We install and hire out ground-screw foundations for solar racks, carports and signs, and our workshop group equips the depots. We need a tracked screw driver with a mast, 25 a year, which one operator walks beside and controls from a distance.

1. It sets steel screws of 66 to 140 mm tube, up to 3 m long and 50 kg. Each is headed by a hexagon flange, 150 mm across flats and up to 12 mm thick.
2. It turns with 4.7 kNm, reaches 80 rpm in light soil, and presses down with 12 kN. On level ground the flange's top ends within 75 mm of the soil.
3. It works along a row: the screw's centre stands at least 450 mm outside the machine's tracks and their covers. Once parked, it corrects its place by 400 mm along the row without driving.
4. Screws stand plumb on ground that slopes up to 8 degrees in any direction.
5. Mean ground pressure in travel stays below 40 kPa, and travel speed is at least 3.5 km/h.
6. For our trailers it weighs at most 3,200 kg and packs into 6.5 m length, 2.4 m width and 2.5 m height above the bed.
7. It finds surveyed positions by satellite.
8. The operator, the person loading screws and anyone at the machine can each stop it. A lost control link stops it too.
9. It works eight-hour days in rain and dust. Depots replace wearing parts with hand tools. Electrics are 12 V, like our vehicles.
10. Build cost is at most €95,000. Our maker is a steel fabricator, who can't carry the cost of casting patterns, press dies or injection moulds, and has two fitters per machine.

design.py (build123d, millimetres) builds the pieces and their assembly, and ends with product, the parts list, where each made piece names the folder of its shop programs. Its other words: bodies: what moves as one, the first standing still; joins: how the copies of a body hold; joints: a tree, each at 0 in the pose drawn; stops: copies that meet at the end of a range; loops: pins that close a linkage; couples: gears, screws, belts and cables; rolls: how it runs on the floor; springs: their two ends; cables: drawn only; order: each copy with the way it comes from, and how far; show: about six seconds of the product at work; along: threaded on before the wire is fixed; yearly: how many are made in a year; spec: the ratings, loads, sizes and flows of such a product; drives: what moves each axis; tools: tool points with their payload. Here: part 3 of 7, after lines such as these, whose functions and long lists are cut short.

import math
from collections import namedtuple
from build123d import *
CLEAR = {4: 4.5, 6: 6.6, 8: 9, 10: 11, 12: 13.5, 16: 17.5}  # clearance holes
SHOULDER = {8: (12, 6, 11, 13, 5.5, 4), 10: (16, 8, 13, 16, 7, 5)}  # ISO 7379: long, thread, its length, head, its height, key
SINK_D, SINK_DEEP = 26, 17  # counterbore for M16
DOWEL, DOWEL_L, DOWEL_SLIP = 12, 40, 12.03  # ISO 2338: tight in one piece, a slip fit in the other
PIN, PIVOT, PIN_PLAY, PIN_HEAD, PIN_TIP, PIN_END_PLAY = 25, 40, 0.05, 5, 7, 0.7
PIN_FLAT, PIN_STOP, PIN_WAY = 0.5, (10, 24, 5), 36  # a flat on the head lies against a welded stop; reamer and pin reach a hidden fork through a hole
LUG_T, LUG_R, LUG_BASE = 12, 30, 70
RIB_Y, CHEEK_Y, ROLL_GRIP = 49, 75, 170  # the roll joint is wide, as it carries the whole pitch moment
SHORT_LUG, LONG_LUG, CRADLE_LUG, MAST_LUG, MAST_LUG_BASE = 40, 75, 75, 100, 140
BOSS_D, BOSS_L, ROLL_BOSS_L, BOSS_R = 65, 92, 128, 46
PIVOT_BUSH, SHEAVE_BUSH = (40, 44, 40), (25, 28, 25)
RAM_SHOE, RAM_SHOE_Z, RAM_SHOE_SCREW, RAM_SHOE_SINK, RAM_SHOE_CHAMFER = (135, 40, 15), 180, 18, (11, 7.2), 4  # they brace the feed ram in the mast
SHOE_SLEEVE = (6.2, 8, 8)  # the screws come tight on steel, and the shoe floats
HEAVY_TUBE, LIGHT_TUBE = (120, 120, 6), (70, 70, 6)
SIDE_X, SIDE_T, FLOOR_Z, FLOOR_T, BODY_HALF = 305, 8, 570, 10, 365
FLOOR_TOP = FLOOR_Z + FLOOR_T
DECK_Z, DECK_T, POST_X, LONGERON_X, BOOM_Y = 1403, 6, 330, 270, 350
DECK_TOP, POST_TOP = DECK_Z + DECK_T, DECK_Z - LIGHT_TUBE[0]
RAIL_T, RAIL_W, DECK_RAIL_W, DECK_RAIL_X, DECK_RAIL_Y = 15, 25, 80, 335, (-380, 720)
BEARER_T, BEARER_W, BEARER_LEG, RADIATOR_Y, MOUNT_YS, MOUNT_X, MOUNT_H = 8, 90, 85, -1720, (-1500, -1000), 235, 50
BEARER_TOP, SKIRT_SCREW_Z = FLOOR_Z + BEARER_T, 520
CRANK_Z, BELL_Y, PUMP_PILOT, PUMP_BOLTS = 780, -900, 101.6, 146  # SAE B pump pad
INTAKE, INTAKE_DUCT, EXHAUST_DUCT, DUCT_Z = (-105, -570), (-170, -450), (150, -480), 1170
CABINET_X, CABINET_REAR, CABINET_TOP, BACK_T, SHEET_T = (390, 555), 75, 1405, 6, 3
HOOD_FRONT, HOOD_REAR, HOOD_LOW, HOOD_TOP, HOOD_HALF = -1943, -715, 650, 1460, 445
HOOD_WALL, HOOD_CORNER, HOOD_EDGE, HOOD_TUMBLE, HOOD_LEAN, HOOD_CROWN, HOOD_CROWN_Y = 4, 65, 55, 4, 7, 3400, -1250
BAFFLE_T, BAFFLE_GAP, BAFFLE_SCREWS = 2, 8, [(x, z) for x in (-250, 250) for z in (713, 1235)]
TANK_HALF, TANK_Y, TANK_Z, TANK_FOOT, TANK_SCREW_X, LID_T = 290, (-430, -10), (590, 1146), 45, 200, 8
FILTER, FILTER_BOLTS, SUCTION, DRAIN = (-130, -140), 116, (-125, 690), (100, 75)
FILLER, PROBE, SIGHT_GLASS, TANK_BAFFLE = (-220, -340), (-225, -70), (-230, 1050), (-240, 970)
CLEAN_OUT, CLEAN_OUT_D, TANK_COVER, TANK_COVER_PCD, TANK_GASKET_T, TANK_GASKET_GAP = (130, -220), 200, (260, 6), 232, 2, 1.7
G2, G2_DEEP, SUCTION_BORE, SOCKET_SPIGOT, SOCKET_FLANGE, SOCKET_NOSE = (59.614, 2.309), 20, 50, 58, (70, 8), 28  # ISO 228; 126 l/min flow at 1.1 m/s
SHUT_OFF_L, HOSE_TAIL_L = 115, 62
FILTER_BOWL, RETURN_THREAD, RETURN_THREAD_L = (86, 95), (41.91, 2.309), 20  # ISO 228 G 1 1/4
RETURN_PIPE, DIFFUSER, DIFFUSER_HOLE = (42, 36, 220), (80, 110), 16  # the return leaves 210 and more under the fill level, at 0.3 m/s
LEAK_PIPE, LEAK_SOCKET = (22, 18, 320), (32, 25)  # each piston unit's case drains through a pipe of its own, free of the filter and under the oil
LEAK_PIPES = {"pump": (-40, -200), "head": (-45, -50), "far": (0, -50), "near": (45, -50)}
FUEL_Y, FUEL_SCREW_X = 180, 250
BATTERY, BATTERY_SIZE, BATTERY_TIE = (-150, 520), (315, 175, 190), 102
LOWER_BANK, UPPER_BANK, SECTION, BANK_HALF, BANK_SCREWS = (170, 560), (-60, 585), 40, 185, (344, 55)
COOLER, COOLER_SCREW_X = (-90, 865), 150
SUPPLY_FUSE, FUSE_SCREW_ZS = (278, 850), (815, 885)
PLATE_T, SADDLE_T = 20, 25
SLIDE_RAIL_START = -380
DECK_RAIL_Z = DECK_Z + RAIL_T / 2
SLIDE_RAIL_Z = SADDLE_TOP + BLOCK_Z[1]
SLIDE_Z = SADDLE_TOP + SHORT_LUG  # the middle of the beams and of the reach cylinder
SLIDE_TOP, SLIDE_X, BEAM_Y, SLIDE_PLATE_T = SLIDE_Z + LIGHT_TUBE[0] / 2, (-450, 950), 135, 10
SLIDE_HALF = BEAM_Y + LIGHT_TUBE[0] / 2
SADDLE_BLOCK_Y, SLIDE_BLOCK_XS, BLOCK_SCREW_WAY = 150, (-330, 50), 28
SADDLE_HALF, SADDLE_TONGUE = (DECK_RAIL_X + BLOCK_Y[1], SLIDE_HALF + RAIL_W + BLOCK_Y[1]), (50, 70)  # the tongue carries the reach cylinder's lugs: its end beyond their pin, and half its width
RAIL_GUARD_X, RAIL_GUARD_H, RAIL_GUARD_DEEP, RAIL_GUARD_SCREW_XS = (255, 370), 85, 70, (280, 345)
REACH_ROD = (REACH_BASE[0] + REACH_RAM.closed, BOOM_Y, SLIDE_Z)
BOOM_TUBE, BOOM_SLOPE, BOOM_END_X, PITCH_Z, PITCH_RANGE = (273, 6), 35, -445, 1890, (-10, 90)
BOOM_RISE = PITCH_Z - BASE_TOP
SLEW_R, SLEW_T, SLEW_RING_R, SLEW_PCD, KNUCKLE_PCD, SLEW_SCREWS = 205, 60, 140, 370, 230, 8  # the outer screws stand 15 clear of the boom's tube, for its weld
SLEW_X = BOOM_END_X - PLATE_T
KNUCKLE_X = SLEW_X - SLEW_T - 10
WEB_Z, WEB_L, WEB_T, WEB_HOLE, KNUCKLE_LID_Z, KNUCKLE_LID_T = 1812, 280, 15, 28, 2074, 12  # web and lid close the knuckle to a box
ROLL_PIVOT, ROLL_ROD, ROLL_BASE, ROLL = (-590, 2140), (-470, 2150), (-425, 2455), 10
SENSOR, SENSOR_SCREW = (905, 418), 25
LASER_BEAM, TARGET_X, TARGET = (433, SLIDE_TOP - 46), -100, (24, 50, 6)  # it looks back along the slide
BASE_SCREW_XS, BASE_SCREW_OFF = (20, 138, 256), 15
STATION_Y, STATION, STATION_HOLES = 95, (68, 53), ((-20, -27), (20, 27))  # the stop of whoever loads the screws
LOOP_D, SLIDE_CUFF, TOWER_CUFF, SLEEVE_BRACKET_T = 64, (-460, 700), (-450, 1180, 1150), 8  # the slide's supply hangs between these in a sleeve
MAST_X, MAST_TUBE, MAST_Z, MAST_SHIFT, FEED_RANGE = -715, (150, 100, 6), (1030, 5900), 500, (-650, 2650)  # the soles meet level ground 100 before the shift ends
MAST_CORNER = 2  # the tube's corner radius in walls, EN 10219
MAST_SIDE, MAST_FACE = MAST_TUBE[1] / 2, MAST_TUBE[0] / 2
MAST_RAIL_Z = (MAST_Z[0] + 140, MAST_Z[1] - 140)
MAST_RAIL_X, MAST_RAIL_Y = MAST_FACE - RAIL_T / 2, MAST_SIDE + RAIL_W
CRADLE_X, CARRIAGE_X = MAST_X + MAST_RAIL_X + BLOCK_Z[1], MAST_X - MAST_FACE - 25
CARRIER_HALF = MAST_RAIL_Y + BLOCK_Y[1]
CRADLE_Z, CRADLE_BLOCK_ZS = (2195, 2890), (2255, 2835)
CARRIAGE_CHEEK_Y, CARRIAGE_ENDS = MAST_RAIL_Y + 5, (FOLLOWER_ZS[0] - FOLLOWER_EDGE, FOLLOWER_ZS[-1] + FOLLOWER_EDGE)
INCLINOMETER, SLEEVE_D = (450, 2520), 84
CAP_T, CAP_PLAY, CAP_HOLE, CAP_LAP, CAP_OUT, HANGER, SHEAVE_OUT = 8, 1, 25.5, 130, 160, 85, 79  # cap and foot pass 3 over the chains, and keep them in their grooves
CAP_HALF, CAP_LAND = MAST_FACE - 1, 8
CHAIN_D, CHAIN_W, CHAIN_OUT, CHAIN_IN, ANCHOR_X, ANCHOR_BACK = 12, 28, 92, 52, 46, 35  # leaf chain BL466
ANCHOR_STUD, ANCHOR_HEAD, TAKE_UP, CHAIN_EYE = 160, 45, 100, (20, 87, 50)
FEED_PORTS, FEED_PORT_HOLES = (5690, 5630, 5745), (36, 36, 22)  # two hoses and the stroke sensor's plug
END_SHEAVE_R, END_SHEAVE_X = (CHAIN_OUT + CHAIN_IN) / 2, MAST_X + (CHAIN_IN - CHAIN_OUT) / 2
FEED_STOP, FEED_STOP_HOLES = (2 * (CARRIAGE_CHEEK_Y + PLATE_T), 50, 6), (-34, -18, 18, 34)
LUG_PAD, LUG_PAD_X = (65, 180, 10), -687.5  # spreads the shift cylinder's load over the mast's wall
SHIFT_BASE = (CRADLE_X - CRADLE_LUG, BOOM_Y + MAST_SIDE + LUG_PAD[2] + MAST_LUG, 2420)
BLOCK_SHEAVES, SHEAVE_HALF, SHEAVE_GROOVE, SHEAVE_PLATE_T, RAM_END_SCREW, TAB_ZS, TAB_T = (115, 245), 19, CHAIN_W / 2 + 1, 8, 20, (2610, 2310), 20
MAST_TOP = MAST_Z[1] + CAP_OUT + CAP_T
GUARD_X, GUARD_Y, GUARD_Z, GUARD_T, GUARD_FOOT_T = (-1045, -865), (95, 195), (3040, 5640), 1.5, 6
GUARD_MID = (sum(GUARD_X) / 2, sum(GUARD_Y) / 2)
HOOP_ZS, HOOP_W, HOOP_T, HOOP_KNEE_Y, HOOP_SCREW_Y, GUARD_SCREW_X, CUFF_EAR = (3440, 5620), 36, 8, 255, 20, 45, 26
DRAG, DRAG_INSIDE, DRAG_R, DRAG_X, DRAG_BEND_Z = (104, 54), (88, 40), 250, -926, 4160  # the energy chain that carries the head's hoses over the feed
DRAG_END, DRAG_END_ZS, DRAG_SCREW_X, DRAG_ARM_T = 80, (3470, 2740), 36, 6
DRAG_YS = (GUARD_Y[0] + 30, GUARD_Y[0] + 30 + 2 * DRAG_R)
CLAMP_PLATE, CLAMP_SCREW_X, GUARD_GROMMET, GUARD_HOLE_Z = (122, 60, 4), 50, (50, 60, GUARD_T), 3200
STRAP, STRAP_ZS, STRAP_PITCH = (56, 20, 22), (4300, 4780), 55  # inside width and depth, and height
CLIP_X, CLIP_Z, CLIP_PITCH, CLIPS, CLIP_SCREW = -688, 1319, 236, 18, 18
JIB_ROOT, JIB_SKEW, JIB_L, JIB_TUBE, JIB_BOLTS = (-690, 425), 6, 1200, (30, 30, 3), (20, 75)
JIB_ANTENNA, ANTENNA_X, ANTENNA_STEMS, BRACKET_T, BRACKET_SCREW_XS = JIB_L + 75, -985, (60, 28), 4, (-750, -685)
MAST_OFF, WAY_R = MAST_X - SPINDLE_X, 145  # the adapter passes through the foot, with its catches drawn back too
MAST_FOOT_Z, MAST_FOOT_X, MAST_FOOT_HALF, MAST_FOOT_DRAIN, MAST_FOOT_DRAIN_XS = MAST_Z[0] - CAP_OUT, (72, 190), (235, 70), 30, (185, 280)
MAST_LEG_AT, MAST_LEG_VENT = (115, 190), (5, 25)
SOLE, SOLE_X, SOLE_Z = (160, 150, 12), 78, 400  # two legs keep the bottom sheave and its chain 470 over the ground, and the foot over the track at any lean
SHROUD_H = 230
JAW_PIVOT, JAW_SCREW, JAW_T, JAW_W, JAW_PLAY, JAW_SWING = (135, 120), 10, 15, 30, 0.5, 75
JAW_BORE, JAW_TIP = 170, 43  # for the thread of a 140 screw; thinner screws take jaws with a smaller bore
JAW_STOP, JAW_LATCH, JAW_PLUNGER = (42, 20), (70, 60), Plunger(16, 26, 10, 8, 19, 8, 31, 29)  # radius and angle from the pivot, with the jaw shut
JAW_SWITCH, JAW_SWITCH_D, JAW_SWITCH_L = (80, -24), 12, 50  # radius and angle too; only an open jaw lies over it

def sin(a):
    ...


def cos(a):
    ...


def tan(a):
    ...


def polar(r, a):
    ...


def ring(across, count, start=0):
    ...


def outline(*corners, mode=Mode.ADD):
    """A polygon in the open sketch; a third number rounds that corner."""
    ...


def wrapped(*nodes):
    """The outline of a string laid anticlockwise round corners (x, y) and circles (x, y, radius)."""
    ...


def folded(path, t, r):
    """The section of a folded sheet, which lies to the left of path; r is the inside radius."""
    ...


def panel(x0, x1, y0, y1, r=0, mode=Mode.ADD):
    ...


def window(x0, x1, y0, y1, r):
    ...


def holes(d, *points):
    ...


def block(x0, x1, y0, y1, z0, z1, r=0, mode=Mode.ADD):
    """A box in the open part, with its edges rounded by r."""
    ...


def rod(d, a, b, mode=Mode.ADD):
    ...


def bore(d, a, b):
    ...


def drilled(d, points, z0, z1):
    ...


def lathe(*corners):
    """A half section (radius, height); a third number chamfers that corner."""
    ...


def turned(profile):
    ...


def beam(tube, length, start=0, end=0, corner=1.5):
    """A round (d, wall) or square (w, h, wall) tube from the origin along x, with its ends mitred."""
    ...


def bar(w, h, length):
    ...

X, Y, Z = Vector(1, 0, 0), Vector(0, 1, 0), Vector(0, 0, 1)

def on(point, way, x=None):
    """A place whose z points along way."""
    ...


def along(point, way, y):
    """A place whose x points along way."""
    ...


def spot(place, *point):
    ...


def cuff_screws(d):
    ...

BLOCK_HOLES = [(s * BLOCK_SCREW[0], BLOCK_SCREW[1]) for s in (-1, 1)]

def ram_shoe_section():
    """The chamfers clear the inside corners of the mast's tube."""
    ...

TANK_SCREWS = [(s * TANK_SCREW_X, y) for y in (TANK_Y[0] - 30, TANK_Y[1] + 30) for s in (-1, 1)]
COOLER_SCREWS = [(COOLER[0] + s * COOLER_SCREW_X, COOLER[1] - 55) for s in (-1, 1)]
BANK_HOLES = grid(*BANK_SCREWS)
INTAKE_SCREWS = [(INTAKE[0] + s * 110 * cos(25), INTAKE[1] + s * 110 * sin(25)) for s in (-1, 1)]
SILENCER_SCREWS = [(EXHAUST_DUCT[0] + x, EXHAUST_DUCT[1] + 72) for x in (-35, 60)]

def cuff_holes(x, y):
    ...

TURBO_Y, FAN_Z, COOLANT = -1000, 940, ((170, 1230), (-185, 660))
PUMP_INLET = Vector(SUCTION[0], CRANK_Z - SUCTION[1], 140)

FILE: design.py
def make_pump():
    with BuildPart() as part:
        with BuildSketch():
            wrapped((PUMP_BOLTS / 2, 0, 16), (0, 0, 62), (-PUMP_BOLTS / 2, 0, 16), (0, 0, 62))
            holes(CLEAR[12], *ring(PUMP_BOLTS, 2))
        extrude(amount=15)
        rod(PUMP_PILOT - 0.1, (0, 0, -9), (0, 0, 0))
        rod(22.2, (0, 0, -41), (0, 0, 0))  # 13-tooth spline
        block(-58, 58, -80, 80, 15, 215, r=22)
        block(-25, 25, 70, 125, 110, 210, r=6)  # load-sensing regulator
        block(-42, 42, -50, 50, 210, 300, r=14)  # pilot pump
        bend = PUMP_INLET - Z * 55
        rod(62, (-30, 55, bend.Z), bend)  # suction elbow
        with Locations(bend):
            Sphere(34)
        rod(60, bend, PUMP_INLET)
        rod(36, (0, 30, 160), (72, 30, 160))
    return part.part


RADIATOR_FRONT, RADIATOR_FACE, RADIATOR_FEET = RADIATOR_Y - 40, RADIATOR_Y + 40, [(s * MOUNT_X, RADIATOR_Y) for s in (-1, 1)]
COWL_Y, COWL_R = (-1655, -1600), 215


def make_radiator():
    with BuildPart() as part:
        block(-205, 205, RADIATOR_Y - 35, RADIATOR_Y + 35, BEARER_TOP, 1240)
        for z in (BEARER_TOP + 50, 1180):
            block(-290, 290, RADIATOR_FRONT, RADIATOR_FACE, z + 60 * (z < 1000), z + 110, r=10)
        block(-285, 285, RADIATOR_Y - 30, RADIATOR_Y + 30, 700, 1200)
        block(-MOUNT_X - 25, MOUNT_X + 25, RADIATOR_Y - 30, RADIATOR_Y + 30, BEARER_TOP, BEARER_TOP + 16)
        rod(50, (0, RADIATOR_Y, 1280), (0, RADIATOR_Y, 1315))
        add([Solid.make_box(540, 70, 9, Plane((-270, RADIATOR_Y - 35, z))) for z in range(760, 1170, 24)], mode=Mode.SUBTRACT)
        block(-280, 280, RADIATOR_Y + 25, COWL_Y[0], FAN_Z - 230, FAN_Z + 245)  # the cowl, and its ring round the fan
        rod(2 * COWL_R + 6, (0, COWL_Y[0], FAN_Z), (0, COWL_Y[1], FAN_Z))
        block(-277, 277, RADIATOR_Y + 35, COWL_Y[0] - 3, FAN_Z - 195, FAN_Z + 235, mode=Mode.SUBTRACT)
        bore(2 * COWL_R, (0, COWL_Y[0] - 3, FAN_Z), (0, COWL_Y[1], FAN_Z))
        for x, z in COOLANT:
            rod(34, (x, RADIATOR_Y, z), (x, RADIATOR_FACE + 20, z))
        drilled(12, RADIATOR_FEET, BEARER_TOP, BEARER_TOP + 16)
        for x, z in BAFFLE_SCREWS:
            bore(6, (x, RADIATOR_FRONT, z), (x, RADIATOR_FRONT + 14, z))
    return part.part


def make_air_baffle():
    """It closes the gap between the radiator and the hood, so that the fan draws only fresh air."""
    inside, knee = HOOD_WALL + BAFFLE_GAP, 865
    side = lambda z: round(HOOD_HALF - inside - (z - HOOD_LOW) * tan(HOOD_TUMBLE))
    top = round(HOOD_TOP - HOOD_CROWN + math.sqrt((HOOD_CROWN - inside) ** 2 - (RADIATOR_FRONT - HOOD_CROWN_Y) ** 2))
    half = [(BODY_HALF - inside, BEARER_TOP + 20, 10), (BODY_HALF - inside, knee, 10), (side(knee), knee, 10), (side(top), top, HOOD_EDGE)]
    with BuildPart() as part:
        with BuildSketch(Plane.XZ.offset(-RADIATOR_FRONT)):
            outline(*half, *[(-x, z, r) for x, z, r in half[::-1]])
            window(-275, 275, 742, 1176, 10)
            holes(CLEAR[6], *BAFFLE_SCREWS)
        extrude(amount=BAFFLE_T)
    return part.part


def make_air_cleaner():
    (x, y), (u, v) = INTAKE, INTAKE_DUCT
    with BuildPart() as part:
        add(Pos(x, y, DECK_TOP) * turned(lathe((0, 0), (80, 0), (80, 90), (112, 150), (112, 195), (58, 240), (58, 275), (108, 275), (120, 292), (102, 338, 8), (0, 342))))
        bends = [(x - 50, y + 10, 1590), (x - 160, y + 40, 1540), (u, v, DECK_TOP + 50)]
        for a, b in zip(bends, bends[1:]):
            rod(84, a, b)
            with Locations(b):
                Sphere(46)
        rod(68, bends[-1], (u, v, DECK_Z - 15))
        for p in INTAKE_SCREWS:
            rod(26, (*p, DECK_TOP), (*p, DECK_TOP + 5))
            rod(50, ((x + 3 * p[0]) / 4, (y + 3 * p[1]) / 4, DECK_TOP), ((x + 3 * p[0]) / 4, (y + 3 * p[1]) / 4, DECK_TOP + 5))
        drilled(CLEAR[6], INTAKE_SCREWS, DECK_TOP, DECK_TOP + 5)
    return part.part


def make_silencer():
    (x, y), z = EXHAUST_DUCT, DECK_TOP + 85
    with BuildPart() as part:
        rod(120, (x - 70, y, z), (x + 170, y, z))
        fillet(part.edges().filter_by(GeomType.CIRCLE), 18)
        rod(56, (x, y, DECK_Z - 15), (x, y, z))
        rod(50, (x + 130, y, z), (x + 130, y, z + 110))
        bore(46, (x + 130, y, z + 60), (x + 130, y, z + 110))
        block(x - 50, x + 75, y - 40, y + 84, DECK_TOP, DECK_TOP + 5)
        drilled(CLEAR[6], SILENCER_SCREWS, DECK_TOP, DECK_TOP + 5)
    return part.part


def make_tank_half():
    with BuildPart() as part:
        with BuildSketch(Plane.XZ):
            folded([(0, TANK_Z[0]), (TANK_HALF, TANK_Z[0]), (TANK_HALF, TANK_Z[1])], SHEET_T, 4)
        extrude(amount=(TANK_Y[1] - TANK_Y[0]) / 2, both=True)
        drilled(26.4, [DRAIN], TANK_Z[0], TANK_Z[0] + SHEET_T)  # over the floor's opening, one on each side of the baffle
    return part.part


def make_tank_baffle():
    """The returning oil climbs over it and sheds its air."""
    half, low = TANK_HALF - SHEET_T, TANK_Z[0] + SHEET_T
    with BuildPart() as part:
        with BuildSketch(Plane.XZ):
            outline(*lathe((-half, low, 60), (half, low, 60), (half, TANK_BAFFLE[1]), (-half, TANK_BAFFLE[1])))
        extrude(amount=SHEET_T)
    return part.part


def tank_end(front):
    with BuildPart() as part:
        with BuildSketch(Plane.YZ):
            folded([(-TANK_FOOT, FLOOR_TOP), (0, FLOOR_TOP), (0, TANK_Z[1])], SHEET_T, 4)
        extrude(amount=TANK_HALF, both=True)
        drilled(CLEAR[10], [(x, y - TANK_Y[0]) for x, y in TANK_SCREWS[:2]], FLOOR_TOP, FLOOR_TOP + SHEET_T)
        if front:
            for d, (x, z) in ((SOCKET_SPIGOT + 0.4, SUCTION), (40.4, SIGHT_GLASS)):
                bore(d, (x, 0, z), (x, -SHEET_T, z))
    return part.part


def make_tank_front():
    return tank_end(True)


def make_tank_rear():
    return tank_end(False)


TANK_COVER_HOLES = ring(TANK_COVER_PCD, 6)


def make_tank_lid():
    with BuildPart() as part:
        with BuildSketch(Plane.XY.offset(TANK_Z[1])):
            panel(-TANK_HALF - 3, TANK_HALF + 3, TANK_Y[0] - 6, TANK_Y[1] + 6, 4)
            with Locations(FILTER):
                holes(88, (0, 0))
                holes(8, *ring(FILTER_BOLTS, 2))
            with Locations(CLEAN_OUT):
                holes(CLEAN_OUT_D, (0, 0))
                holes(8, *TANK_COVER_HOLES)
            holes(50.4, FILLER)
            holes(20, PROBE)
            holes(LEAK_PIPE[0] + 0.4, *LEAK_PIPES.values())
        extrude(amount=LID_T)
    return part.part


def make_tank_cover():
    with BuildPart() as part:
        with BuildSketch():
            Circle(TANK_COVER[0] / 2)
            holes(CLEAR[8], *TANK_COVER_HOLES)
        extrude(amount=TANK_COVER[1])
    return part.part


def make_tank_gasket():
    """It is drawn at its free thickness."""
    with BuildPart() as part:
        with BuildSketch():
            Circle(TANK_COVER[0] / 2)
            holes(CLEAN_OUT_D, (0, 0))
            holes(CLEAR[8], *TANK_COVER_HOLES)
        extrude(amount=TANK_GASKET_T)
    return part.part


def make_filler():  # neck, strainer and breather cap are drawn as one
    return turned(lathe((0, -90), (25, -90, 4), (25, 0), (32, 0), (32, 4), (25, 4), (25, 35), (40, 35), (40, 70, 8), (0, 70)))


def make_sight_glass():  # socket and glass are drawn as one
    return turned(lathe((0, -SHEET_T), (20, -SHEET_T), (20, 0), (24, 0), (24, 18, 1), (14, 18), (14, 15), (0, 15)))


def make_oil_probe():
    with BuildPart() as part:
        add(turned(lathe((0, -250), (7, -250, 2), (7, -14), (10, -14, 1), (10, 12), (6, 12), (6, 30), (0, 30))))
        with BuildSketch():
            RegularPolygon(13.5, 6, major_radius=False)
        extrude(amount=10)
    return part.part


SOCKET_END = SOCKET_FLANGE[1] + SOCKET_NOSE
SOCKET_THREAD = (SOCKET_FLANGE[1] + 4, SOCKET_END)
SOCKET_PROFILE = lathe((SUCTION_BORE / 2, -6, 1), (SOCKET_SPIGOT / 2, -6, 1), (SOCKET_SPIGOT / 2, 0), (SOCKET_FLANGE[0] / 2, 0), (SOCKET_FLANGE[0] / 2, SOCKET_FLANGE[1], 1), (G2[0] / 2, SOCKET_FLANGE[1]),
                       (G2[0] / 2, SOCKET_END, 1.5), (SUCTION_BORE / 2, SOCKET_END, 1))


def make_suction_socket():
    return turned(SOCKET_PROFILE)


def make_shut_off():
    """The oil runs along z, and the lever's stem points along y."""
    half = SHUT_OFF_L / 2
    with BuildPart() as part:
        with BuildSketch():
            RegularPolygon(34.5, 6, major_radius=False)
        extrude(amount=half, both=True)
        rod(80, (0, 0, -32), (0, 0, 32))
        rod(28, (0, 0, 0), (0, 66, 0))
        bore(12.1, (0, 44, 0), (0, 66, 0))
        drilled(SUCTION_BORE, [(0, 0)], -half, half)
        for z in (-half, half - 22):
            drilled(G2[0], [(0, 0)], z, z + 22)
    return part.part


def make_shut_off_lever():
    with BuildPart() as part:
        rod(12, (0, 44.1, 0), (0, 80, 0))
        block(-12, 12, 78, 84, -14, 150, r=2)
    return part.part


def make_hose_tail():  # it is drawn with the hose's end and its clamp on it
    with BuildPart() as part:
        add(turned(lathe((0, -G2_DEEP), (G2[0] / 2, -G2_DEEP, 1.5), (G2[0] / 2, 14), (32, 14), (32, 24), (35, 24), (35, 50), (32, 50), (32, HOSE_TAIL_L), (0, HOSE_TAIL_L))))
        with BuildSketch():
            RegularPolygon(32.5, 6, major_radius=False)
        extrude(amount=12)
        drilled(SUCTION_BORE - 4, [(0, 0)], -G2_DEEP, HOSE_TAIL_L)
    return part.part


def make_drain():  # socket and plug are drawn as one
    with BuildPart() as part:
        add(turned(lathe((0, -SHEET_T), (13, -SHEET_T), (13, 0), (16, 0), (16, 14), (13, 14), (13, 19, 1), (0, 19))))
        with BuildSketch(Plane.XY.offset(19)):
            RegularPolygon(5, 6, major_radius=False)
        extrude(amount=-7, mode=Mode.SUBTRACT)
    return part.part


def make_return_filter():
    d, deep = FILTER_BOWL
    with BuildPart() as part:
        add(turned(lathe((0, -deep), (d / 2, -deep, 8), (d / 2, 0), (70, 0), (70, 10), (46, 10), (46, 60, 5), (22, 60), (22, 78, 4), (0, 78))))
        rod(38, (0, 0, 35), (0, 62, 35))
        drilled(CLEAR[8], ring(FILTER_BOLTS, 2), 0, 10)
        drilled(RETURN_THREAD[0], [(0, 0)], -deep, RETURN_THREAD_L + 2 - deep)
    return part.part


def make_return_pipe():
    """It is screwed into the filter's outlet, and ends in a perforated can."""
    (outside, inside, length), (can, high), thread_r = RETURN_PIPE, DIFFUSER, RETURN_THREAD[0] / 2
    low = -length - high
    with BuildPart() as part:
        add(turned(lathe((inside / 2, RETURN_THREAD_L), (thread_r, RETURN_THREAD_L, 1.5), (thread_r, 0), (outside / 2 + 4, 0), (outside / 2 + 4, -10), (outside / 2, -10), (outside / 2, -length), (can / 2, -length), (can / 2, low), (0, low),
                         (0, low + 2), (can / 2 - 2, low + 2), (can / 2 - 2, -length - 2), (inside / 2, -length - 2))))
        for k in range(1, 5):
            for x, y in ring(can + 2, 8, 22.5 * k):
                bore(DIFFUSER_HOLE, (x / 2, y / 2, low + k * high / 5), (x, y, low + k * high / 5))
    return part.part


def make_leak_pipe():
    (outside, inside, length), (socket_d, high) = LEAK_PIPE, LEAK_SOCKET
    return turned(lathe((inside / 2, -length), (outside / 2, -length), (outside / 2, 0), (socket_d / 2, 0), (socket_d / 2, high, 1), (inside / 2, high)))


def make_fuel_tank():
    with BuildPart() as part:
        block(-225, 225, -125, 125, 0, 470, r=35)
        block(-FUEL_SCREW_X - 18, FUEL_SCREW_X + 18, -40, 40, 0, 12)
        rod(70, (-140, 0, 460), (-140, 0, 520))
        rod(40, (120, 0, 460), (120, 0, 485))
        block(-220, 220, -120, 120, 14, 458, r=30, mode=Mode.SUBTRACT)
        drilled(CLEAR[10], ring(2 * FUEL_SCREW_X, 2), 0, 12)
    return part.part


POLES = [(s * 125, -55) for s in (1, -1)]


def make_battery():
    length, width, high = BATTERY_SIZE
    with BuildPart() as part:
        block(-length / 2, length / 2, -width / 2, width / 2, 0, high - 2, r=5)
        for x, y in POLES:
            rod(18, (x, y, high - 5), (x, y, high + 16))
    return part.part


FUSE_STUD = Vector(0, 36, 40)


def make_pole_fuse():
    with BuildPart() as part:
        block(-15, 15, -15, 50, 2, 16, r=2)
        block(-11, 11, FUSE_STUD.Y - 11, FUSE_STUD.Y + 11, 16, 28)
        rod(8, FUSE_STUD - Z * 14, FUSE_STUD)
        drilled(18, [(0, 0)], 0, 16)
    return part.part


def make_supply_fuse():
    low, high = (z - SUPPLY_FUSE[1] for z in FUSE_SCREW_ZS)
    with BuildPart() as part:
        block(-12, 12, low - 7, high + 7, 0, 5)
        block(-12, 12, low + 8, high - 8, 0, 26, r=2)
        drilled(CLEAR[4], [(0, low), (0, high)], 0, 5)
    return part.part


def make_battery_frame():
    length, width, _ = BATTERY_SIZE
    with BuildPart() as part:
        with BuildSketch():
            RectangleRounded(length + 50, 2 * BATTERY_TIE + 36, 10)
            Rectangle(length + 0.6, width + 0.6, mode=Mode.SUBTRACT)
            holes(8, (0, -BATTERY_TIE), (0, BATTERY_TIE))
        extrude(amount=8)
    return part.part


def make_battery_clamp():
    with BuildPart() as part:
        with BuildSketch():
            RectangleRounded(30, 2 * BATTERY_TIE + 30, 6)
            holes(CLEAR[8], (0, -BATTERY_TIE), (0, BATTERY_TIE))
        extrude(amount=6)
    return part.part


BANK_H = 105


def bank_port(section, side):
    return Vector((section - 2.5) * SECTION, side * 22, BANK_H)


def bank_end(end, side):
    """Pilot oil and load sensing, G 1/4, on an end plate's face."""
    return Vector(end * (3.5 * SECTION + 24), side * 12, 65)


def bank_socket(end):
    return Vector(end * 3.5 * SECTION, -66, 55)


def make_valve_bank():
    """Six slices along x, with their work ports on top and their solenoids toward -y.
    Slices -1 and 6 are the end plates: the galleries for pressure (-y) and return (+y) run right through, and come out on top of both."""
    half = 3.5 * SECTION + 18
    with BuildPart() as part:
        block(-half, half, -44, 44, 0, BANK_H - 14)
        block(-BANK_HALF, BANK_HALF, -44, 44, 0, 12)
        for k in range(6):
            x = bank_port(k, 0).X
            block(x - 18, x + 18, -50, 50, 20, BANK_H - 9, r=3)
            rod(30, (x, -66, 55), (x, -40, 55))
        for k in range(-1, 7):
            for side in (-1, 1):
                rod(24 if 0 <= k < 6 else 32, bank_port(k, side) - Z * 16, bank_port(k, side))
        for end in (-1, 1):
            rod(18, bank_socket(end), bank_socket(end) + Y * 25)  # one keyed socket for the supply and one for the bus
            for side in (-1, 1):
                rod(18, bank_end(end, side), bank_end(end, side) - X * (10 * end))
        drilled(CLEAR[10], BANK_HOLES, 0, 12)
    return part.part

def make_oil_cooler():
    with BuildPart() as part:
        block(-195, 195, -30, 30, 0, 440, r=6)
        block(-COOLER_SCREW_X - 20, COOLER_SCREW_X + 20, -72, 0, 0, 6)
        rod(280, (0, -62, 235), (0, -25, 235))
        bore(264, (0, -62, 235), (0, -30, 235))
        rod(100, (0, -85, 235), (0, -25, 235))
        add([Pos(0, -46, 235) * Rot(0, 360 * k / 7, 0) * Rot(25, 0, 0) * Solid.make_box(90, 3, 44, Plane((35, -1.5, -22))) for k in range(7)])
        for s in (-1, 1):
            rod(36, (s * 160, 0, 430), (s * 160, 0, 458))
        drilled(CLEAR[10], [(x - COOLER[0], y - COOLER[1]) for x, y in COOLER_SCREWS], 0, 6)
    return part.part


# ================================================================ saddle, slide and boom
DECK_BLOCKS = [along((s * DECK_RAIL_X, BOOM_Y + t * SADDLE_BLOCK_Y, DECK_RAIL_Z), -Y * s, X * s) for s in (1, -1) for t in (-1, 1)]
SLIDE_BLOCKS = [along((x, BOOM_Y + s * (SLIDE_HALF + RAIL_W), SLIDE_RAIL_Z), -X * s, Y * s) for s in (1, -1) for x in SLIDE_BLOCK_XS]
CRADLE_BLOCKS = [along((MAST_X + MAST_RAIL_X, BOOM_Y + s * MAST_RAIL_Y, z), -Z * s, Y * s) for s in (1, -1) for z in CRADLE_BLOCK_ZS]


def block_screws(blocks):
    return [spot(place, x, y, 0) for place in blocks for x, y in BLOCK_HOLES]


def make_saddle():
    (x, y), end, tongue = SADDLE_HALF, REACH_ROD[0] + SADDLE_TONGUE[0], SADDLE_TONGUE[1]
    half = [(-x, -y), (x, -y), (x, -tongue - 30), (end, -tongue)]
    with BuildPart() as part:
        with BuildSketch():
            outline(*[(u, BOOM_Y + v, 15) for u, v in half], *[(u, BOOM_Y - v, 15) for u, v in half[::-1]])
            holes(16, *[(p.X, p.Y) for p in block_screws(DECK_BLOCKS + SLIDE_BLOCKS)])
        extrude(amount=SADDLE_T)
        for u in RAIL_GUARD_SCREW_XS:
            bore(6, (u, BOOM_Y - y, SADDLE_T / 2), (u, BOOM_Y - y + 16, SADDLE_T / 2))
    return part.part


def make_rail_guard():
    """It keeps fingers from the slide's rail at the saddle's near corner."""
    y = BOOM_Y - SADDLE_HALF[1] - SHEET_T
    with BuildPart() as part:
        with BuildSketch(Plane.YZ.offset(RAIL_GUARD_X[0])):
            folded([(y + RAIL_GUARD_DEEP, RAIL_GUARD_H), (y, RAIL_GUARD_H), (y, 0)], SHEET_T, 4)
        extrude(amount=RAIL_GUARD_X[1] - RAIL_GUARD_X[0])
        for x in RAIL_GUARD_SCREW_XS:
            bore(CLEAR[6], (x, y, SADDLE_T / 2), (x, y + SHEET_T, SADDLE_T / 2))
    return part.part


def make_slide_beam():
    """Solid: run out, the two carry the mast as a cantilever. Drilled along both edges, it fits either side."""
    top = LIGHT_TUBE[1] / 2
    with BuildPart() as part:
        add(bar(*LIGHT_TUBE[:2], SLIDE_X[1] - SLIDE_X[0]))
        bore(PIN_WAY, (SHORT_LUG, -LIGHT_TUBE[0], 0), (SHORT_LUG, LIGHT_TUBE[0], 0))
        drilled(10, [(x - SLIDE_X[0], s * BASE_SCREW_OFF) for x in BASE_SCREW_XS for s in (-1, 1)], top - 22, top)
    return part.part


def make_slide_rail():
    return bar(RAIL_W, RAIL_T, SLIDE_X[1] - SLIDE_RAIL_START)


def make_slide_front():
    with BuildPart() as part:
        with BuildSketch(Plane.YZ.offset(SLIDE_X[0])):
            outline((STATION_Y - 40, SLIDE_TOP - LIGHT_TUBE[0], 8), (BOOM_Y + SLIDE_HALF, SLIDE_TOP - LIGHT_TUBE[0]), (BOOM_Y + SLIDE_HALF, SLIDE_TOP), (STATION_Y - 40, SLIDE_TOP, 8))
        extrude(amount=-PLATE_T)
        for up, y in STATION_HOLES:
            bore(4, (SLIDE_X[0] - PLATE_T, STATION_Y + y, SLIDE_Z + up), (SLIDE_X[0] - PLATE_T + 12, STATION_Y + y, SLIDE_Z + up))
    return part.part


def make_stop_station():
    wide, high = STATION
    with BuildPart() as part:
        block(-wide / 2, wide / 2, -wide / 2, wide / 2, 0, high, r=2)
        block(-13, 13, -wide / 2 + 3, wide / 2 - 3, 3, high - 3, mode=Mode.SUBTRACT)
        drilled(CLEAR[4], STATION_HOLES, 0, 3)
        drilled(8, STATION_HOLES, 3, high)
    return part.part


def make_station_head():
    return turned([(0, 0), (14.75, 0), (14.75, 11), (9, 11), (9, 20), (20, 20), (20, 31), (14, 37), (0, 39)])


def make_laser_target():
    wide, high, thick = TARGET
    with BuildPart() as part:
        with BuildSketch(Plane.YZ):
            outline((-wide / 2, 0), (wide / 2, 0), (wide / 2, high, 4), (-wide / 2, high, 4))
        extrude(amount=-thick)
    return part.part


UPPER_BANK_SCREWS = [(UPPER_BANK[0] - u, UPPER_BANK[1] - v) for u, v in BANK_HOLES]
BASE_SCREWS = [(x, BOOM_Y + s * (BEAM_Y + BASE_SCREW_OFF)) for x in BASE_SCREW_XS for s in (-1, 1)]
REACH_HOSE = (-385, BOOM_Y + 72)


def make_boom_base():
    """A wing carries the upper valve bank, and a tongue the cuff of the supply sleeve."""
    x0, y0, y1, (u, v), (x, y) = SLIDE_X[0] - PLATE_T, BOOM_Y - SLIDE_HALF + 6, BOOM_Y + SLIDE_HALF - 6, UPPER_BANK, SLIDE_CUFF
    wing = [(u + BANK_HALF + 2, y1, 10), (u + BANK_HALF + 2, v + 50, 10), (u - BANK_HALF - 2, v + 50, 10), (u - BANK_HALF - 2, y1, 10)]
    tongue = [(x + 80, y1, 10), (x + 80, y + 50, 15), (x - 80, y + 50, 15), (x - 80, y - 50, 15), (x0, y - 80, 20)]
    with BuildPart() as part:
        with BuildSketch(Plane.XY.offset(SLIDE_TOP)):
            outline((x0, y0), (290, y0, 15), (290, y1, 15), *wing, *tongue)
            holes(10, *UPPER_BANK_SCREWS)
            holes(CLEAR[10], *BASE_SCREWS)
            holes(50, REACH_HOSE)
            holes(BLOCK_SCREW_WAY, *[(p.X, p.Y) for p in block_screws(SLIDE_BLOCKS[1:2])])  # for the screws of the block under the wing
            cuff_holes(x, y)
        extrude(amount=SLIDE_PLATE_T)
    return part.part


SENSOR_SCREWS = [(SENSOR[0] + s * SENSOR_SCREW, SENSOR[1]) for s in (-1, 1)]


def make_tail_plate():
    with BuildPart() as part:
        with BuildSketch(Plane.XY.offset(SLIDE_TOP)):
            panel(SLIDE_X[1] - 150, SLIDE_X[1], BOOM_Y - SLIDE_HALF + 6, BOOM_Y + SLIDE_HALF - 6, 12)
            holes(CLEAR[6], *SENSOR_SCREWS)
        extrude(amount=SLIDE_PLATE_T)
    return part.part


def make_reach_sensor():
    x, y = SENSOR
    with BuildPart() as part:
        block(x - 45, x + 85, y - 25, y + 25, SLIDE_TOP - 62, SLIDE_TOP, r=6)
        add(on((x + 85, y, SLIDE_TOP - 34), X) * turned(lathe((0, -5), (20, -5), (20, 8), (9, 24), (0, 24))))
        bore(14, (x - 45, *LASER_BEAM), (x - 43, *LASER_BEAM))  # lens; the cone at the tail is its cable gland
        drilled(6, SENSOR_SCREWS, SLIDE_TOP - 14, SLIDE_TOP)
    return part.part


def make_boom():
    return beam(BOOM_TUBE, BOOM_RISE / sin(BOOM_SLOPE), BOOM_SLOPE, BOOM_SLOPE - 90)


def make_boom_gusset():
    high = BOOM_RISE - BOOM_TUBE[0] / 2 / cos(BOOM_SLOPE)
    with BuildPart() as part:
        with BuildSketch(Plane.XZ):
            outline((0, 0), (high / tan(BOOM_SLOPE) - 20, 0), (high / tan(BOOM_SLOPE) - 20, 20 * tan(BOOM_SLOPE)), (0, high))
        extrude(amount=LUG_T / 2, both=True)
    return part.part


SLEW_HOLES, KNUCKLE_HOLES = ring(SLEW_PCD, SLEW_SCREWS, 22.5), ring(KNUCKLE_PCD, SLEW_SCREWS, 22.5)
SLEW_DOWELS, KNUCKLE_DOWELS = ring(SLEW_PCD, 2), ring(KNUCKLE_PCD, 2)
WORM_Y, WORM_Z, WORM_END = -222, 34, 330


def make_boom_flange():
    """The slew axis is z, and y points up. The drive's seat is faced, and its holes are made, after welding."""
    with BuildPart() as part:
        with BuildSketch():
            wrapped((0, 0, SLEW_R), (-SLIDE_HALF + 25, -BOOM_RISE), (SLIDE_HALF - 25, -BOOM_RISE))
            holes(16, *SLEW_HOLES)
            holes(DOWEL_SLIP, *SLEW_DOWELS)
            holes(150, (0, 0))
        extrude(amount=-PLATE_T)
    return part.part


def make_slew_housing():
    with BuildPart() as part:
        add(turned(lathe((SLEW_RING_R + 0.1, 10), (80, 10), (80, 0), (SLEW_R, 0), (SLEW_R, SLEW_T, 4), (SLEW_RING_R + 0.1, SLEW_T))))
        with BuildPart(mode=Mode.PRIVATE) as worm:
            rod(66, (-150, WORM_Y, WORM_Z), (210, WORM_Y, WORM_Z))
            block(-110, 110, WORM_Y, -172, 8, SLEW_T - 6)
            rod(86, (205, WORM_Y, WORM_Z), (WORM_END, WORM_Y, WORM_Z))  # orbital motor
        add([worm.part, Rot(0, 0, -90) * worm.part])  # one worm below and one behind
        drilled(DOWEL, SLEW_DOWELS, 0, DOWEL_L / 2)
        drilled(CLEAR[16], SLEW_HOLES, 0, SLEW_T)
        drilled(SINK_D, SLEW_HOLES, SLEW_T - SINK_DEEP, SLEW_T)
    return part.part


def make_slew_ring():
    top = SLEW_X - KNUCKLE_X
    with BuildPart() as part:
        add(turned(lathe((80, 10.1), (SLEW_RING_R, 10.1), (SLEW_RING_R, top, 2), (80, top))))
        drilled(16, KNUCKLE_HOLES, top - 32, top)
        drilled(DOWEL, KNUCKLE_DOWELS, top - DOWEL_L / 2, top)
    return part.part


KNUCKLE_TOP, KNUCKLE_FACE, KNUCKLE_IN = 2100, KNUCKLE_X - PLATE_T, CHEEK_Y - PLATE_T / 2


def make_knuckle_plate():
    """Its seat on the slew ring is faced, and its holes are made, after welding."""
    with BuildPart() as part:
        with BuildSketch():
            wrapped((0, 0, 148), (CHEEK_Y + 20, KNUCKLE_TOP - PITCH_Z), (-CHEEK_Y - 20, KNUCKLE_TOP - PITCH_Z))
            holes(CLEAR[16], *KNUCKLE_HOLES)
            holes(DOWEL_SLIP, *KNUCKLE_DOWELS)
        extrude(amount=PLATE_T)
    return part.part


def make_knuckle_cheek():
    face = KNUCKLE_FACE
    with BuildPart() as part:
        with BuildSketch(Plane.XZ):
            wrapped((*ROLL_PIVOT, 42), (face - 60, 2040), (face - 12, 1790), (face, 1790), (face, KNUCKLE_TOP), (ROLL_ROD[0] - 20, KNUCKLE_TOP), (*ROLL_ROD, 34))
            holes(PIVOT, ROLL_PIVOT)
            holes(PIN, ROLL_ROD)
        extrude(amount=PLATE_T / 2, both=True)
    return part.part


def make_knuckle_web():
    """It leans as far as the mast does; the key reaches the two upper screws through its notches."""
    with BuildPart() as part:
        with BuildSketch():
            panel(-KNUCKLE_IN, KNUCKLE_IN, 0, WEB_L)
            with Locations(*[(math.copysign(KNUCKLE_IN, x), (PITCH_Z + y - WEB_Z) / cos(ROLL) + WEB_T / 2 * tan(ROLL)) for x, y in KNUCKLE_HOLES[1:3]]):
                SlotCenterToCenter(2 * (KNUCKLE_IN - abs(KNUCKLE_HOLES[1][0])), WEB_HOLE, mode=Mode.SUBTRACT)
        extrude(amount=WEB_T)
    return part.part


def make_knuckle_lid():
    with BuildPart() as part:
        with BuildSketch():
            panel((WEB_Z - KNUCKLE_LID_Z) * tan(ROLL), 0, -KNUCKLE_IN, KNUCKLE_IN)
        extrude(amount=KNUCKLE_LID_T)
    return part.part


# ================================================================ cradle
CRADLE_BACK = CRADLE_X + PLATE_T
INCLINOMETER_SIZE = (60, 50, 32)
INCLINOMETER_SCREWS = [(INCLINOMETER[0], INCLINOMETER[1] + s * (INCLINOMETER_SIZE[0] / 2 + 10)) for s in (-1, 1)]


def make_cradle_plate():
    y0, y1, (z0, z1), wing = BOOM_Y - CARRIER_HALF, BOOM_Y + CARRIER_HALF, CRADLE_Z, SHIFT_BASE[2]
    with BuildPart() as part:
        with BuildSketch(Plane.YZ.offset(CRADLE_X)):
            outline((y0, z0), (y1, z0), (y1, wing - 110), (y1 + 70, wing - 45, 15), (y1 + 70, wing + 45, 15), (y1, wing + 110), (y1, z1), (y0, z1))
            holes(16, *[(p.Y, p.Z) for p in block_screws(CRADLE_BLOCKS)])
            holes(6, *INCLINOMETER_SCREWS)
        extrude(amount=PLATE_T)
    return part.part


def make_cradle_rib():
    x, z = ROLL_BASE
    with BuildPart() as part:
        with BuildSketch(Plane.XZ):
            wrapped((*ROLL_PIVOT, BOSS_R), (ROLL_PIVOT[0] + 50, z - 30), (x, z, LUG_R), (CRADLE_BACK + 15, 2690), (CRADLE_BACK, 2690), (CRADLE_BACK, CRADLE_Z[0]), (CRADLE_X, CRADLE_Z[0]))
            holes(BOSS_D + 0.4, ROLL_PIVOT)
            holes(PIN, ROLL_BASE)
        extrude(amount=PLATE_T / 2, both=True)
    return part.part


def make_cradle_ear():
    """Lifting and transport eye."""
    with BuildPart() as part:
        with BuildSketch(Plane.XZ):
            panel(CRADLE_X, CRADLE_X + 150, CRADLE_Z[1] - 145, CRADLE_Z[1], 12)
            holes(52, (CRADLE_X + 102, CRADLE_Z[1] - 72))
        extrude(amount=LUG_T)
    return part.part


# ================================================================ mast
CAP_ENDS = ((MAST_Z[1], 1), (MAST_Z[0], -1))
HANGER_PINS = [(MAST_X, z - way * HANGER) for z, way in CAP_ENDS]  # the upper one also carries the feed ram
ANCHOR_PINS = [(MAST_X - ANCHOR_X, z - way * ANCHOR_BACK) for z, way in CAP_ENDS]  # each also carries the fixed end of a chain
FEED_STOP_ZS = [z + end + way * FEED_STOP[1] / 2 for z, end, way in zip(CARRIAGE_ENDS, FEED_RANGE, (-1, 1))]
FEED_STOP_SCREWS = [(BOOM_Y + y, z) for z in FEED_STOP_ZS for y in FEED_STOP_HOLES]
HOOP_SCREWS = [(BOOM_Y + s * HOOP_SCREW_Y, z) for z in HOOP_ZS for s in (-1, 1)]
CLIP_ZS = [CLIP_Z + k * CLIP_PITCH for k in range(CLIPS) if k not in (7, 8, 9)]  # none where the leads cross from the guard


def make_mast_tube():
    """It lies along x, with the mast's rear face toward +y and its far side toward +z."""
    with BuildPart() as part:
        add(beam(MAST_TUBE, MAST_Z[1] - MAST_Z[0], corner=MAST_CORNER))
        flat = lambda points: [(z - MAST_Z[0], x - MAST_X) for x, z in points]
        drilled(PIN, flat(HANGER_PINS + ANCHOR_PINS), -MAST_SIDE, MAST_SIDE)
        for d, z in zip(FEED_PORT_HOLES, FEED_PORTS):
            drilled(d, flat([(MAST_X, z)]), -MAST_SIDE, 0)
        drilled(4, flat([(CLIP_X - CLIP_SCREW, z) for z in CLIP_ZS]), -MAST_SIDE, 0)
        for points, face in ((HOOP_SCREWS, MAST_FACE), (FEED_STOP_SCREWS, -MAST_FACE)):
            for y, z in points:
                bore(6, (z - MAST_Z[0], 0, y - BOOM_Y), (z - MAST_Z[0], face, y - BOOM_Y))
    return part.part


def make_lug_pad():
    with BuildPart() as part:
        with BuildSketch():
            RectangleRounded(*LUG_PAD[:2], 10)
        extrude(amount=LUG_PAD[2])
    return part.part


def make_feed_stop():
    with BuildPart() as part:
        with BuildSketch():
            Rectangle(*FEED_STOP[:2])
            holes(CLEAR[6], *[(x, 0) for x in FEED_STOP_HOLES])
        extrude(amount=FEED_STOP[2])
    return part.part


def make_mast_rail():
    return bar(RAIL_W, RAIL_T, MAST_RAIL_Z[1] - MAST_RAIL_Z[0])


def make_feed_rail():
    """Hard, for the carriage's rollers."""
    return make_mast_rail()


def make_cable_clip():
    """The leads run along y."""
    with BuildPart() as part:
        block(-CLIP_SCREW - 7, 9, -18, 18, 0, 2)
        block(-9, 9, -18, 18, 0, 9)
        block(-7, 7, -18, 18, 0, 7, mode=Mode.SUBTRACT)
        drilled(CLEAR[4], [(-CLIP_SCREW, 0)], 0, 2)
    return part.part


def make_cap_cheek():
    """The tube's end is at z = 0."""
    with BuildPart() as part:
        with BuildSketch(Plane.XZ):
            outline((-CAP_HALF, -CAP_LAP, 15), (CAP_HALF, -CAP_LAP, 15), (CAP_HALF, CAP_OUT), (-CAP_HALF, CAP_OUT))
            holes(CAP_HOLE, (0, -HANGER), (-ANCHOR_X, -ANCHOR_BACK))
            holes(PIN, (END_SHEAVE_X - MAST_X, SHEAVE_OUT))
        extrude(amount=CAP_T / 2, both=True)
    return part.part


JIB = Pos(*JIB_ROOT, MAST_TOP - CAP_T - JIB_TUBE[0] / 2) * Rot(0, 0, 90 + JIB_SKEW)


def make_mast_cap():
    with BuildPart() as part:
        with BuildSketch():
            panel(MAST_X - MAST_FACE - CAP_LAND, MAST_X + MAST_FACE + CAP_LAND, BOOM_Y - 68, JIB_ROOT[1] + 100, 10)
            holes(8, *[(x, BOOM_Y) for x in BRACKET_SCREW_XS], *[tuple(spot(JIB, x, 0, 0))[:2] for x in JIB_BOLTS])
        extrude(amount=CAP_T)
    return part.part


def about_jaw_pivot(r, angle):
    """A point of the foot beside each jaw's pivot."""
    x, y = polar(r, angle)
    return [(JAW_PIVOT[0] + x, s * (JAW_PIVOT[1] + y)) for s in (1, -1)]


def make_mast_foot():
    """The spindle's axis is z. It carries the cap's cheeks and the guide's jaws, and stands on two legs, one on either side of the screw."""
    (front, knee), (wide, narrow) = MAST_FOOT_X, MAST_FOOT_HALF
    half = [(front, -wide, 10), (knee, -wide, 30), (MAST_OFF + MAST_FACE + CAP_LAND, -narrow, 10)]
    with BuildPart() as part:
        with BuildSketch():
            outline(*half, *[(x, -y, r) for x, y, r in half[::-1]])
            holes(2 * WAY_R, (0, 0))
            holes(MAST_FOOT_DRAIN, *[(x, 0) for x in MAST_FOOT_DRAIN_XS])
            holes(SHOULDER[JAW_SCREW][1], *about_jaw_pivot(0, 0))
            holes(DOWEL, *about_jaw_pivot(*JAW_STOP))
            holes(JAW_PLUNGER.pin + 0.2, *[p for swing in (0, JAW_SWING) for p in about_jaw_pivot(JAW_LATCH[0], JAW_LATCH[1] - swing)])
            holes(JAW_SWITCH_D, *about_jaw_pivot(*JAW_SWITCH))
        extrude(amount=-PLATE_T)
    return part.part


def make_mast_leg():
    vent, high = MAST_LEG_VENT
    with BuildPart() as part:
        add(beam(LIGHT_TUBE, MAST_FOOT_Z - PLATE_T - SOLE_Z - SOLE[2]))
        bore(vent, (high, 0, 0), (high, LIGHT_TUBE[0], 0))
    return part.part


def make_mast_sole():
    with BuildPart() as part:
        with BuildSketch():
            RectangleRounded(*SOLE[:2], 20)
        extrude(amount=SOLE[2])
    return part.part


def make_sheave_shroud():
    """It closes the bottom cap toward the screw, round the pull-down chain."""
    back, half = MAST_OFF - CAP_HALF, MAST_SIDE + CAP_PLAY + SHEET_T
    with BuildPart() as part:
        with BuildSketch():
            folded([(back, half), (WAY_R, half), (WAY_R, -half), (back, -half)], SHEET_T, 4)
        extrude(amount=SHROUD_H)
    return part.part


def make_cap_wall():
    """It closes the bottom cap toward the machine, up to the tube's end."""
    half = MAST_SIDE + CAP_PLAY
    with BuildPart() as part:
        with BuildSketch(Plane.YZ.offset(MAST_OFF + CAP_HALF)):
            panel(-half, half, 0, CAP_OUT - 1)
        extrude(amount=-CAP_T)
    return part.part


def make_guide_jaw():
    """Its pivot is z. Shut, the pair rings the screw; a dowel in the slot ends the swing where the plunger drops in."""
    (x, y), outside, (stop_r, stop_angle) = (-v for v in JAW_PIVOT), JAW_BORE / 2 + JAW_W, JAW_STOP
    tip, heel = [(x + u, y + v, JAW_W / 2) for u, v in (polar(outside - JAW_W / 2, a) for a in (JAW_TIP, 100))]
    with BuildPart() as part:
        with BuildSketch():
            with Locations((x, y)):
                Circle(outside)
            panel(x - outside, x, y + 1, y + outside, mode=Mode.INTERSECT)
            wrapped(tip, (*polar(*JAW_STOP), 21), (*polar(*JAW_LATCH), 22), heel)
            holes(JAW_BORE, (x, y))
            SlotArc(Edge.make_three_point_arc(*[polar(stop_r, stop_angle + k * JAW_SWING / 2) for k in range(3)]), DOWEL + 0.4, mode=Mode.SUBTRACT)
            holes(JAW_SCREW + 0.1, (0, 0))
            holes(JAW_PLUNGER.thread, polar(*JAW_LATCH))
        extrude(amount=JAW_T / 2, both=True)
    return part.part


def make_jaw_switch():
    """Its sensing face lies on z = 0."""
    r, low = JAW_SWITCH_D / 2, -JAW_SWITCH_L
    return turned(lathe((0, low), (r - 1.5, low), (r - 1.5, low + 8), (r, low + 8), (r, 0, 0.5), (0, 0)))


def sheave_radii(pitch_r):
    return pitch_r - CHAIN_D / 2 - 0.2, pitch_r + 5


def sheave_profile(pitch_r, hub):
    floor, rim = sheave_radii(pitch_r)
    half = [(SHEAVE_BUSH[1] / 2, hub, 1), *([(25, hub, 1), (25, SHEAVE_HALF)] if hub > SHEAVE_HALF else []), (rim, SHEAVE_HALF, 1), (rim, SHEAVE_GROOVE), (floor, SHEAVE_GROOVE)]
    return lathe(*[(c[0], -c[1], *c[2:]) for c in half], *half[::-1])


END_SHEAVE_PROFILE, BLOCK_SHEAVE_PROFILE = sheave_profile(END_SHEAVE_R, MAST_SIDE), sheave_profile(CHAIN_IN, SHEAVE_HALF)


def make_end_sheave():
    return turned(END_SHEAVE_PROFILE)


def make_block_sheave():
    return turned(BLOCK_SHEAVE_PROFILE)


RAM_SHOE_HOLES = [(s * RAM_SHOE_SCREW, 0) for s in (-1, 1)]


def make_sheave_plate():
    with BuildPart() as part:
        with BuildSketch(Plane.XZ):
            panel(-32, 32, -BLOCK_SHEAVES[1] - 35, 42, 20)
            holes(CLEAR[12], (0, RAM_END_SCREW), (0, -RAM_END_SCREW))
            holes(PIN, *[(0, -z) for z in BLOCK_SHEAVES])
            holes(6, *[(x, -RAM_SHOE_Z) for x, _ in RAM_SHOE_HOLES])
        extrude(amount=SHEAVE_PLATE_T / 2, both=True)
    return part.part


def make_ram_shoe():
    _, width, thick = RAM_SHOE
    with BuildPart() as part:
        with BuildSketch(Plane.XZ):
            outline(*ram_shoe_section())
        extrude(amount=width / 2, both=True)
        drilled(SHOE_SLEEVE[1] + 0.2, RAM_SHOE_HOLES, 0, thick)
        drilled(RAM_SHOE_SINK[0], RAM_SHOE_HOLES, thick - RAM_SHOE_SINK[1], thick)
    return part.part


def make_shoe_sleeve():
    inside, outside, length = SHOE_SLEEVE
    return turned([(inside / 2, 0), (outside / 2, 0), (outside / 2, length), (inside / 2, length)])


def make_chain_anchor():
    """The chain is pinned in its combed head."""
    with BuildPart() as part:
        add(turned(lathe((0, -ANCHOR_STUD), (8, -ANCHOR_STUD, 1), (8, 0), (0, 0))))
        block(-7.5, 7.5, -CHAIN_W / 2, CHAIN_W / 2, 0, ANCHOR_HEAD, r=1.5)
    return part.part


def make_chain_eye():
    """The fixed end of a chain: the pin is the y axis."""
    r, wide, tail = CHAIN_EYE
    with BuildPart() as part:
        rod(2 * r, (0, -CHAIN_W / 2 - 6, 0), (0, CHAIN_W / 2 + 6, 0))
        rod(2 * r - 7, (0, -wide / 2, 0), (0, wide / 2, 0))  # the hub centres it in the tube
        block(-10, 10, -CHAIN_W / 2, CHAIN_W / 2, -tail, 0, r=1.5)
        bore(PIN + 0.1, (0, -wide, 0), (0, wide, 0))
    return part.part


GUARD_SCREWS = [(GUARD_MID[0] + s * GUARD_SCREW_X, z) for z in HOOP_ZS for s in (-1, 1)]
CLAMP_SCREWS = [(GUARD_MID[0] + s * CLAMP_SCREW_X, GUARD_Z[0] + CLAMP_PLATE[1] / 2) for s in (-1, 1)]
DRAG_SCREWS = [[(DRAG_X + s * DRAG_SCREW_X, z + DRAG_END / 2) for s in (-1, 1)] for z in DRAG_END_ZS]
DRAG_BACK = DRAG_YS[0] - GUARD_Y[0] - GUARD_T  # from the chain's middle to the face that an end bracket lies on


def make_guard():
    (x0, x1), (y0, y1) = GUARD_X, GUARD_Y
    with BuildPart() as part:
        with BuildSketch(Plane.XY.offset(GUARD_Z[0])):
            folded([(x0, y1), (x0, y0), (x1, y0), (x1, y1)], GUARD_T, 3)
        extrude(amount=GUARD_Z[1] - GUARD_Z[0])
        for x, z in GUARD_SCREWS + CLAMP_SCREWS + DRAG_SCREWS[0]:
            bore(CLEAR[6], (x, y0, z), (x, y0 + GUARD_T, z))
        bore(GUARD_GROMMET[1], (x1, GUARD_MID[1], GUARD_HOLE_Z), (x1 - GUARD_T, GUARD_MID[1], GUARD_HOLE_Z))
    return part.part


def make_guard_foot():
    with BuildPart() as part:
        with BuildSketch():
            RectangleRounded(GUARD_X[1] - GUARD_X[0], GUARD_Y[1] - GUARD_Y[0], 4.5)
            holes(SLEEVE_D + 2, (0, 0))
            holes(6, *cuff_screws(SLEEVE_D))
        extrude(amount=-GUARD_FOOT_T)
    return part.part


def make_clamp_plate():
    length, high, thick = CLAMP_PLATE
    with BuildPart() as part:
        with BuildSketch():
            RectangleRounded(length, high, 6)
            holes(CLEAR[6], (-CLAMP_SCREW_X, 0), (CLAMP_SCREW_X, 0))
        extrude(amount=thick)
    return part.part


def make_hose_clamp():
    """It takes the pull of the sleeve."""
    half, back = CLAMP_PLATE[0] / 2, GUARD_MID[1] - GUARD_Y[0] - GUARD_T
    with BuildPart() as part:
        block(-half, half, -back, back, -22, 22, r=2)
        drilled(SLEEVE_D, [(0, 0)], -22, 22)
        for s in (-1, 1):
            bore(6, (s * CLAMP_SCREW_X, -back, 0), (s * CLAMP_SCREW_X, 16 - back, 0))
    return part.part


def make_hose_strap():
    wide, deep, high = STRAP
    with BuildPart() as part:
        with BuildSketch():
            folded([(-wide / 2 - 18, 0), (-wide / 2, 0), (-wide / 2, deep), (wide / 2, deep), (wide / 2, 0), (wide / 2 + 18, 0)], GUARD_T, 2)
        extrude(amount=high / 2, both=True)
    return part.part
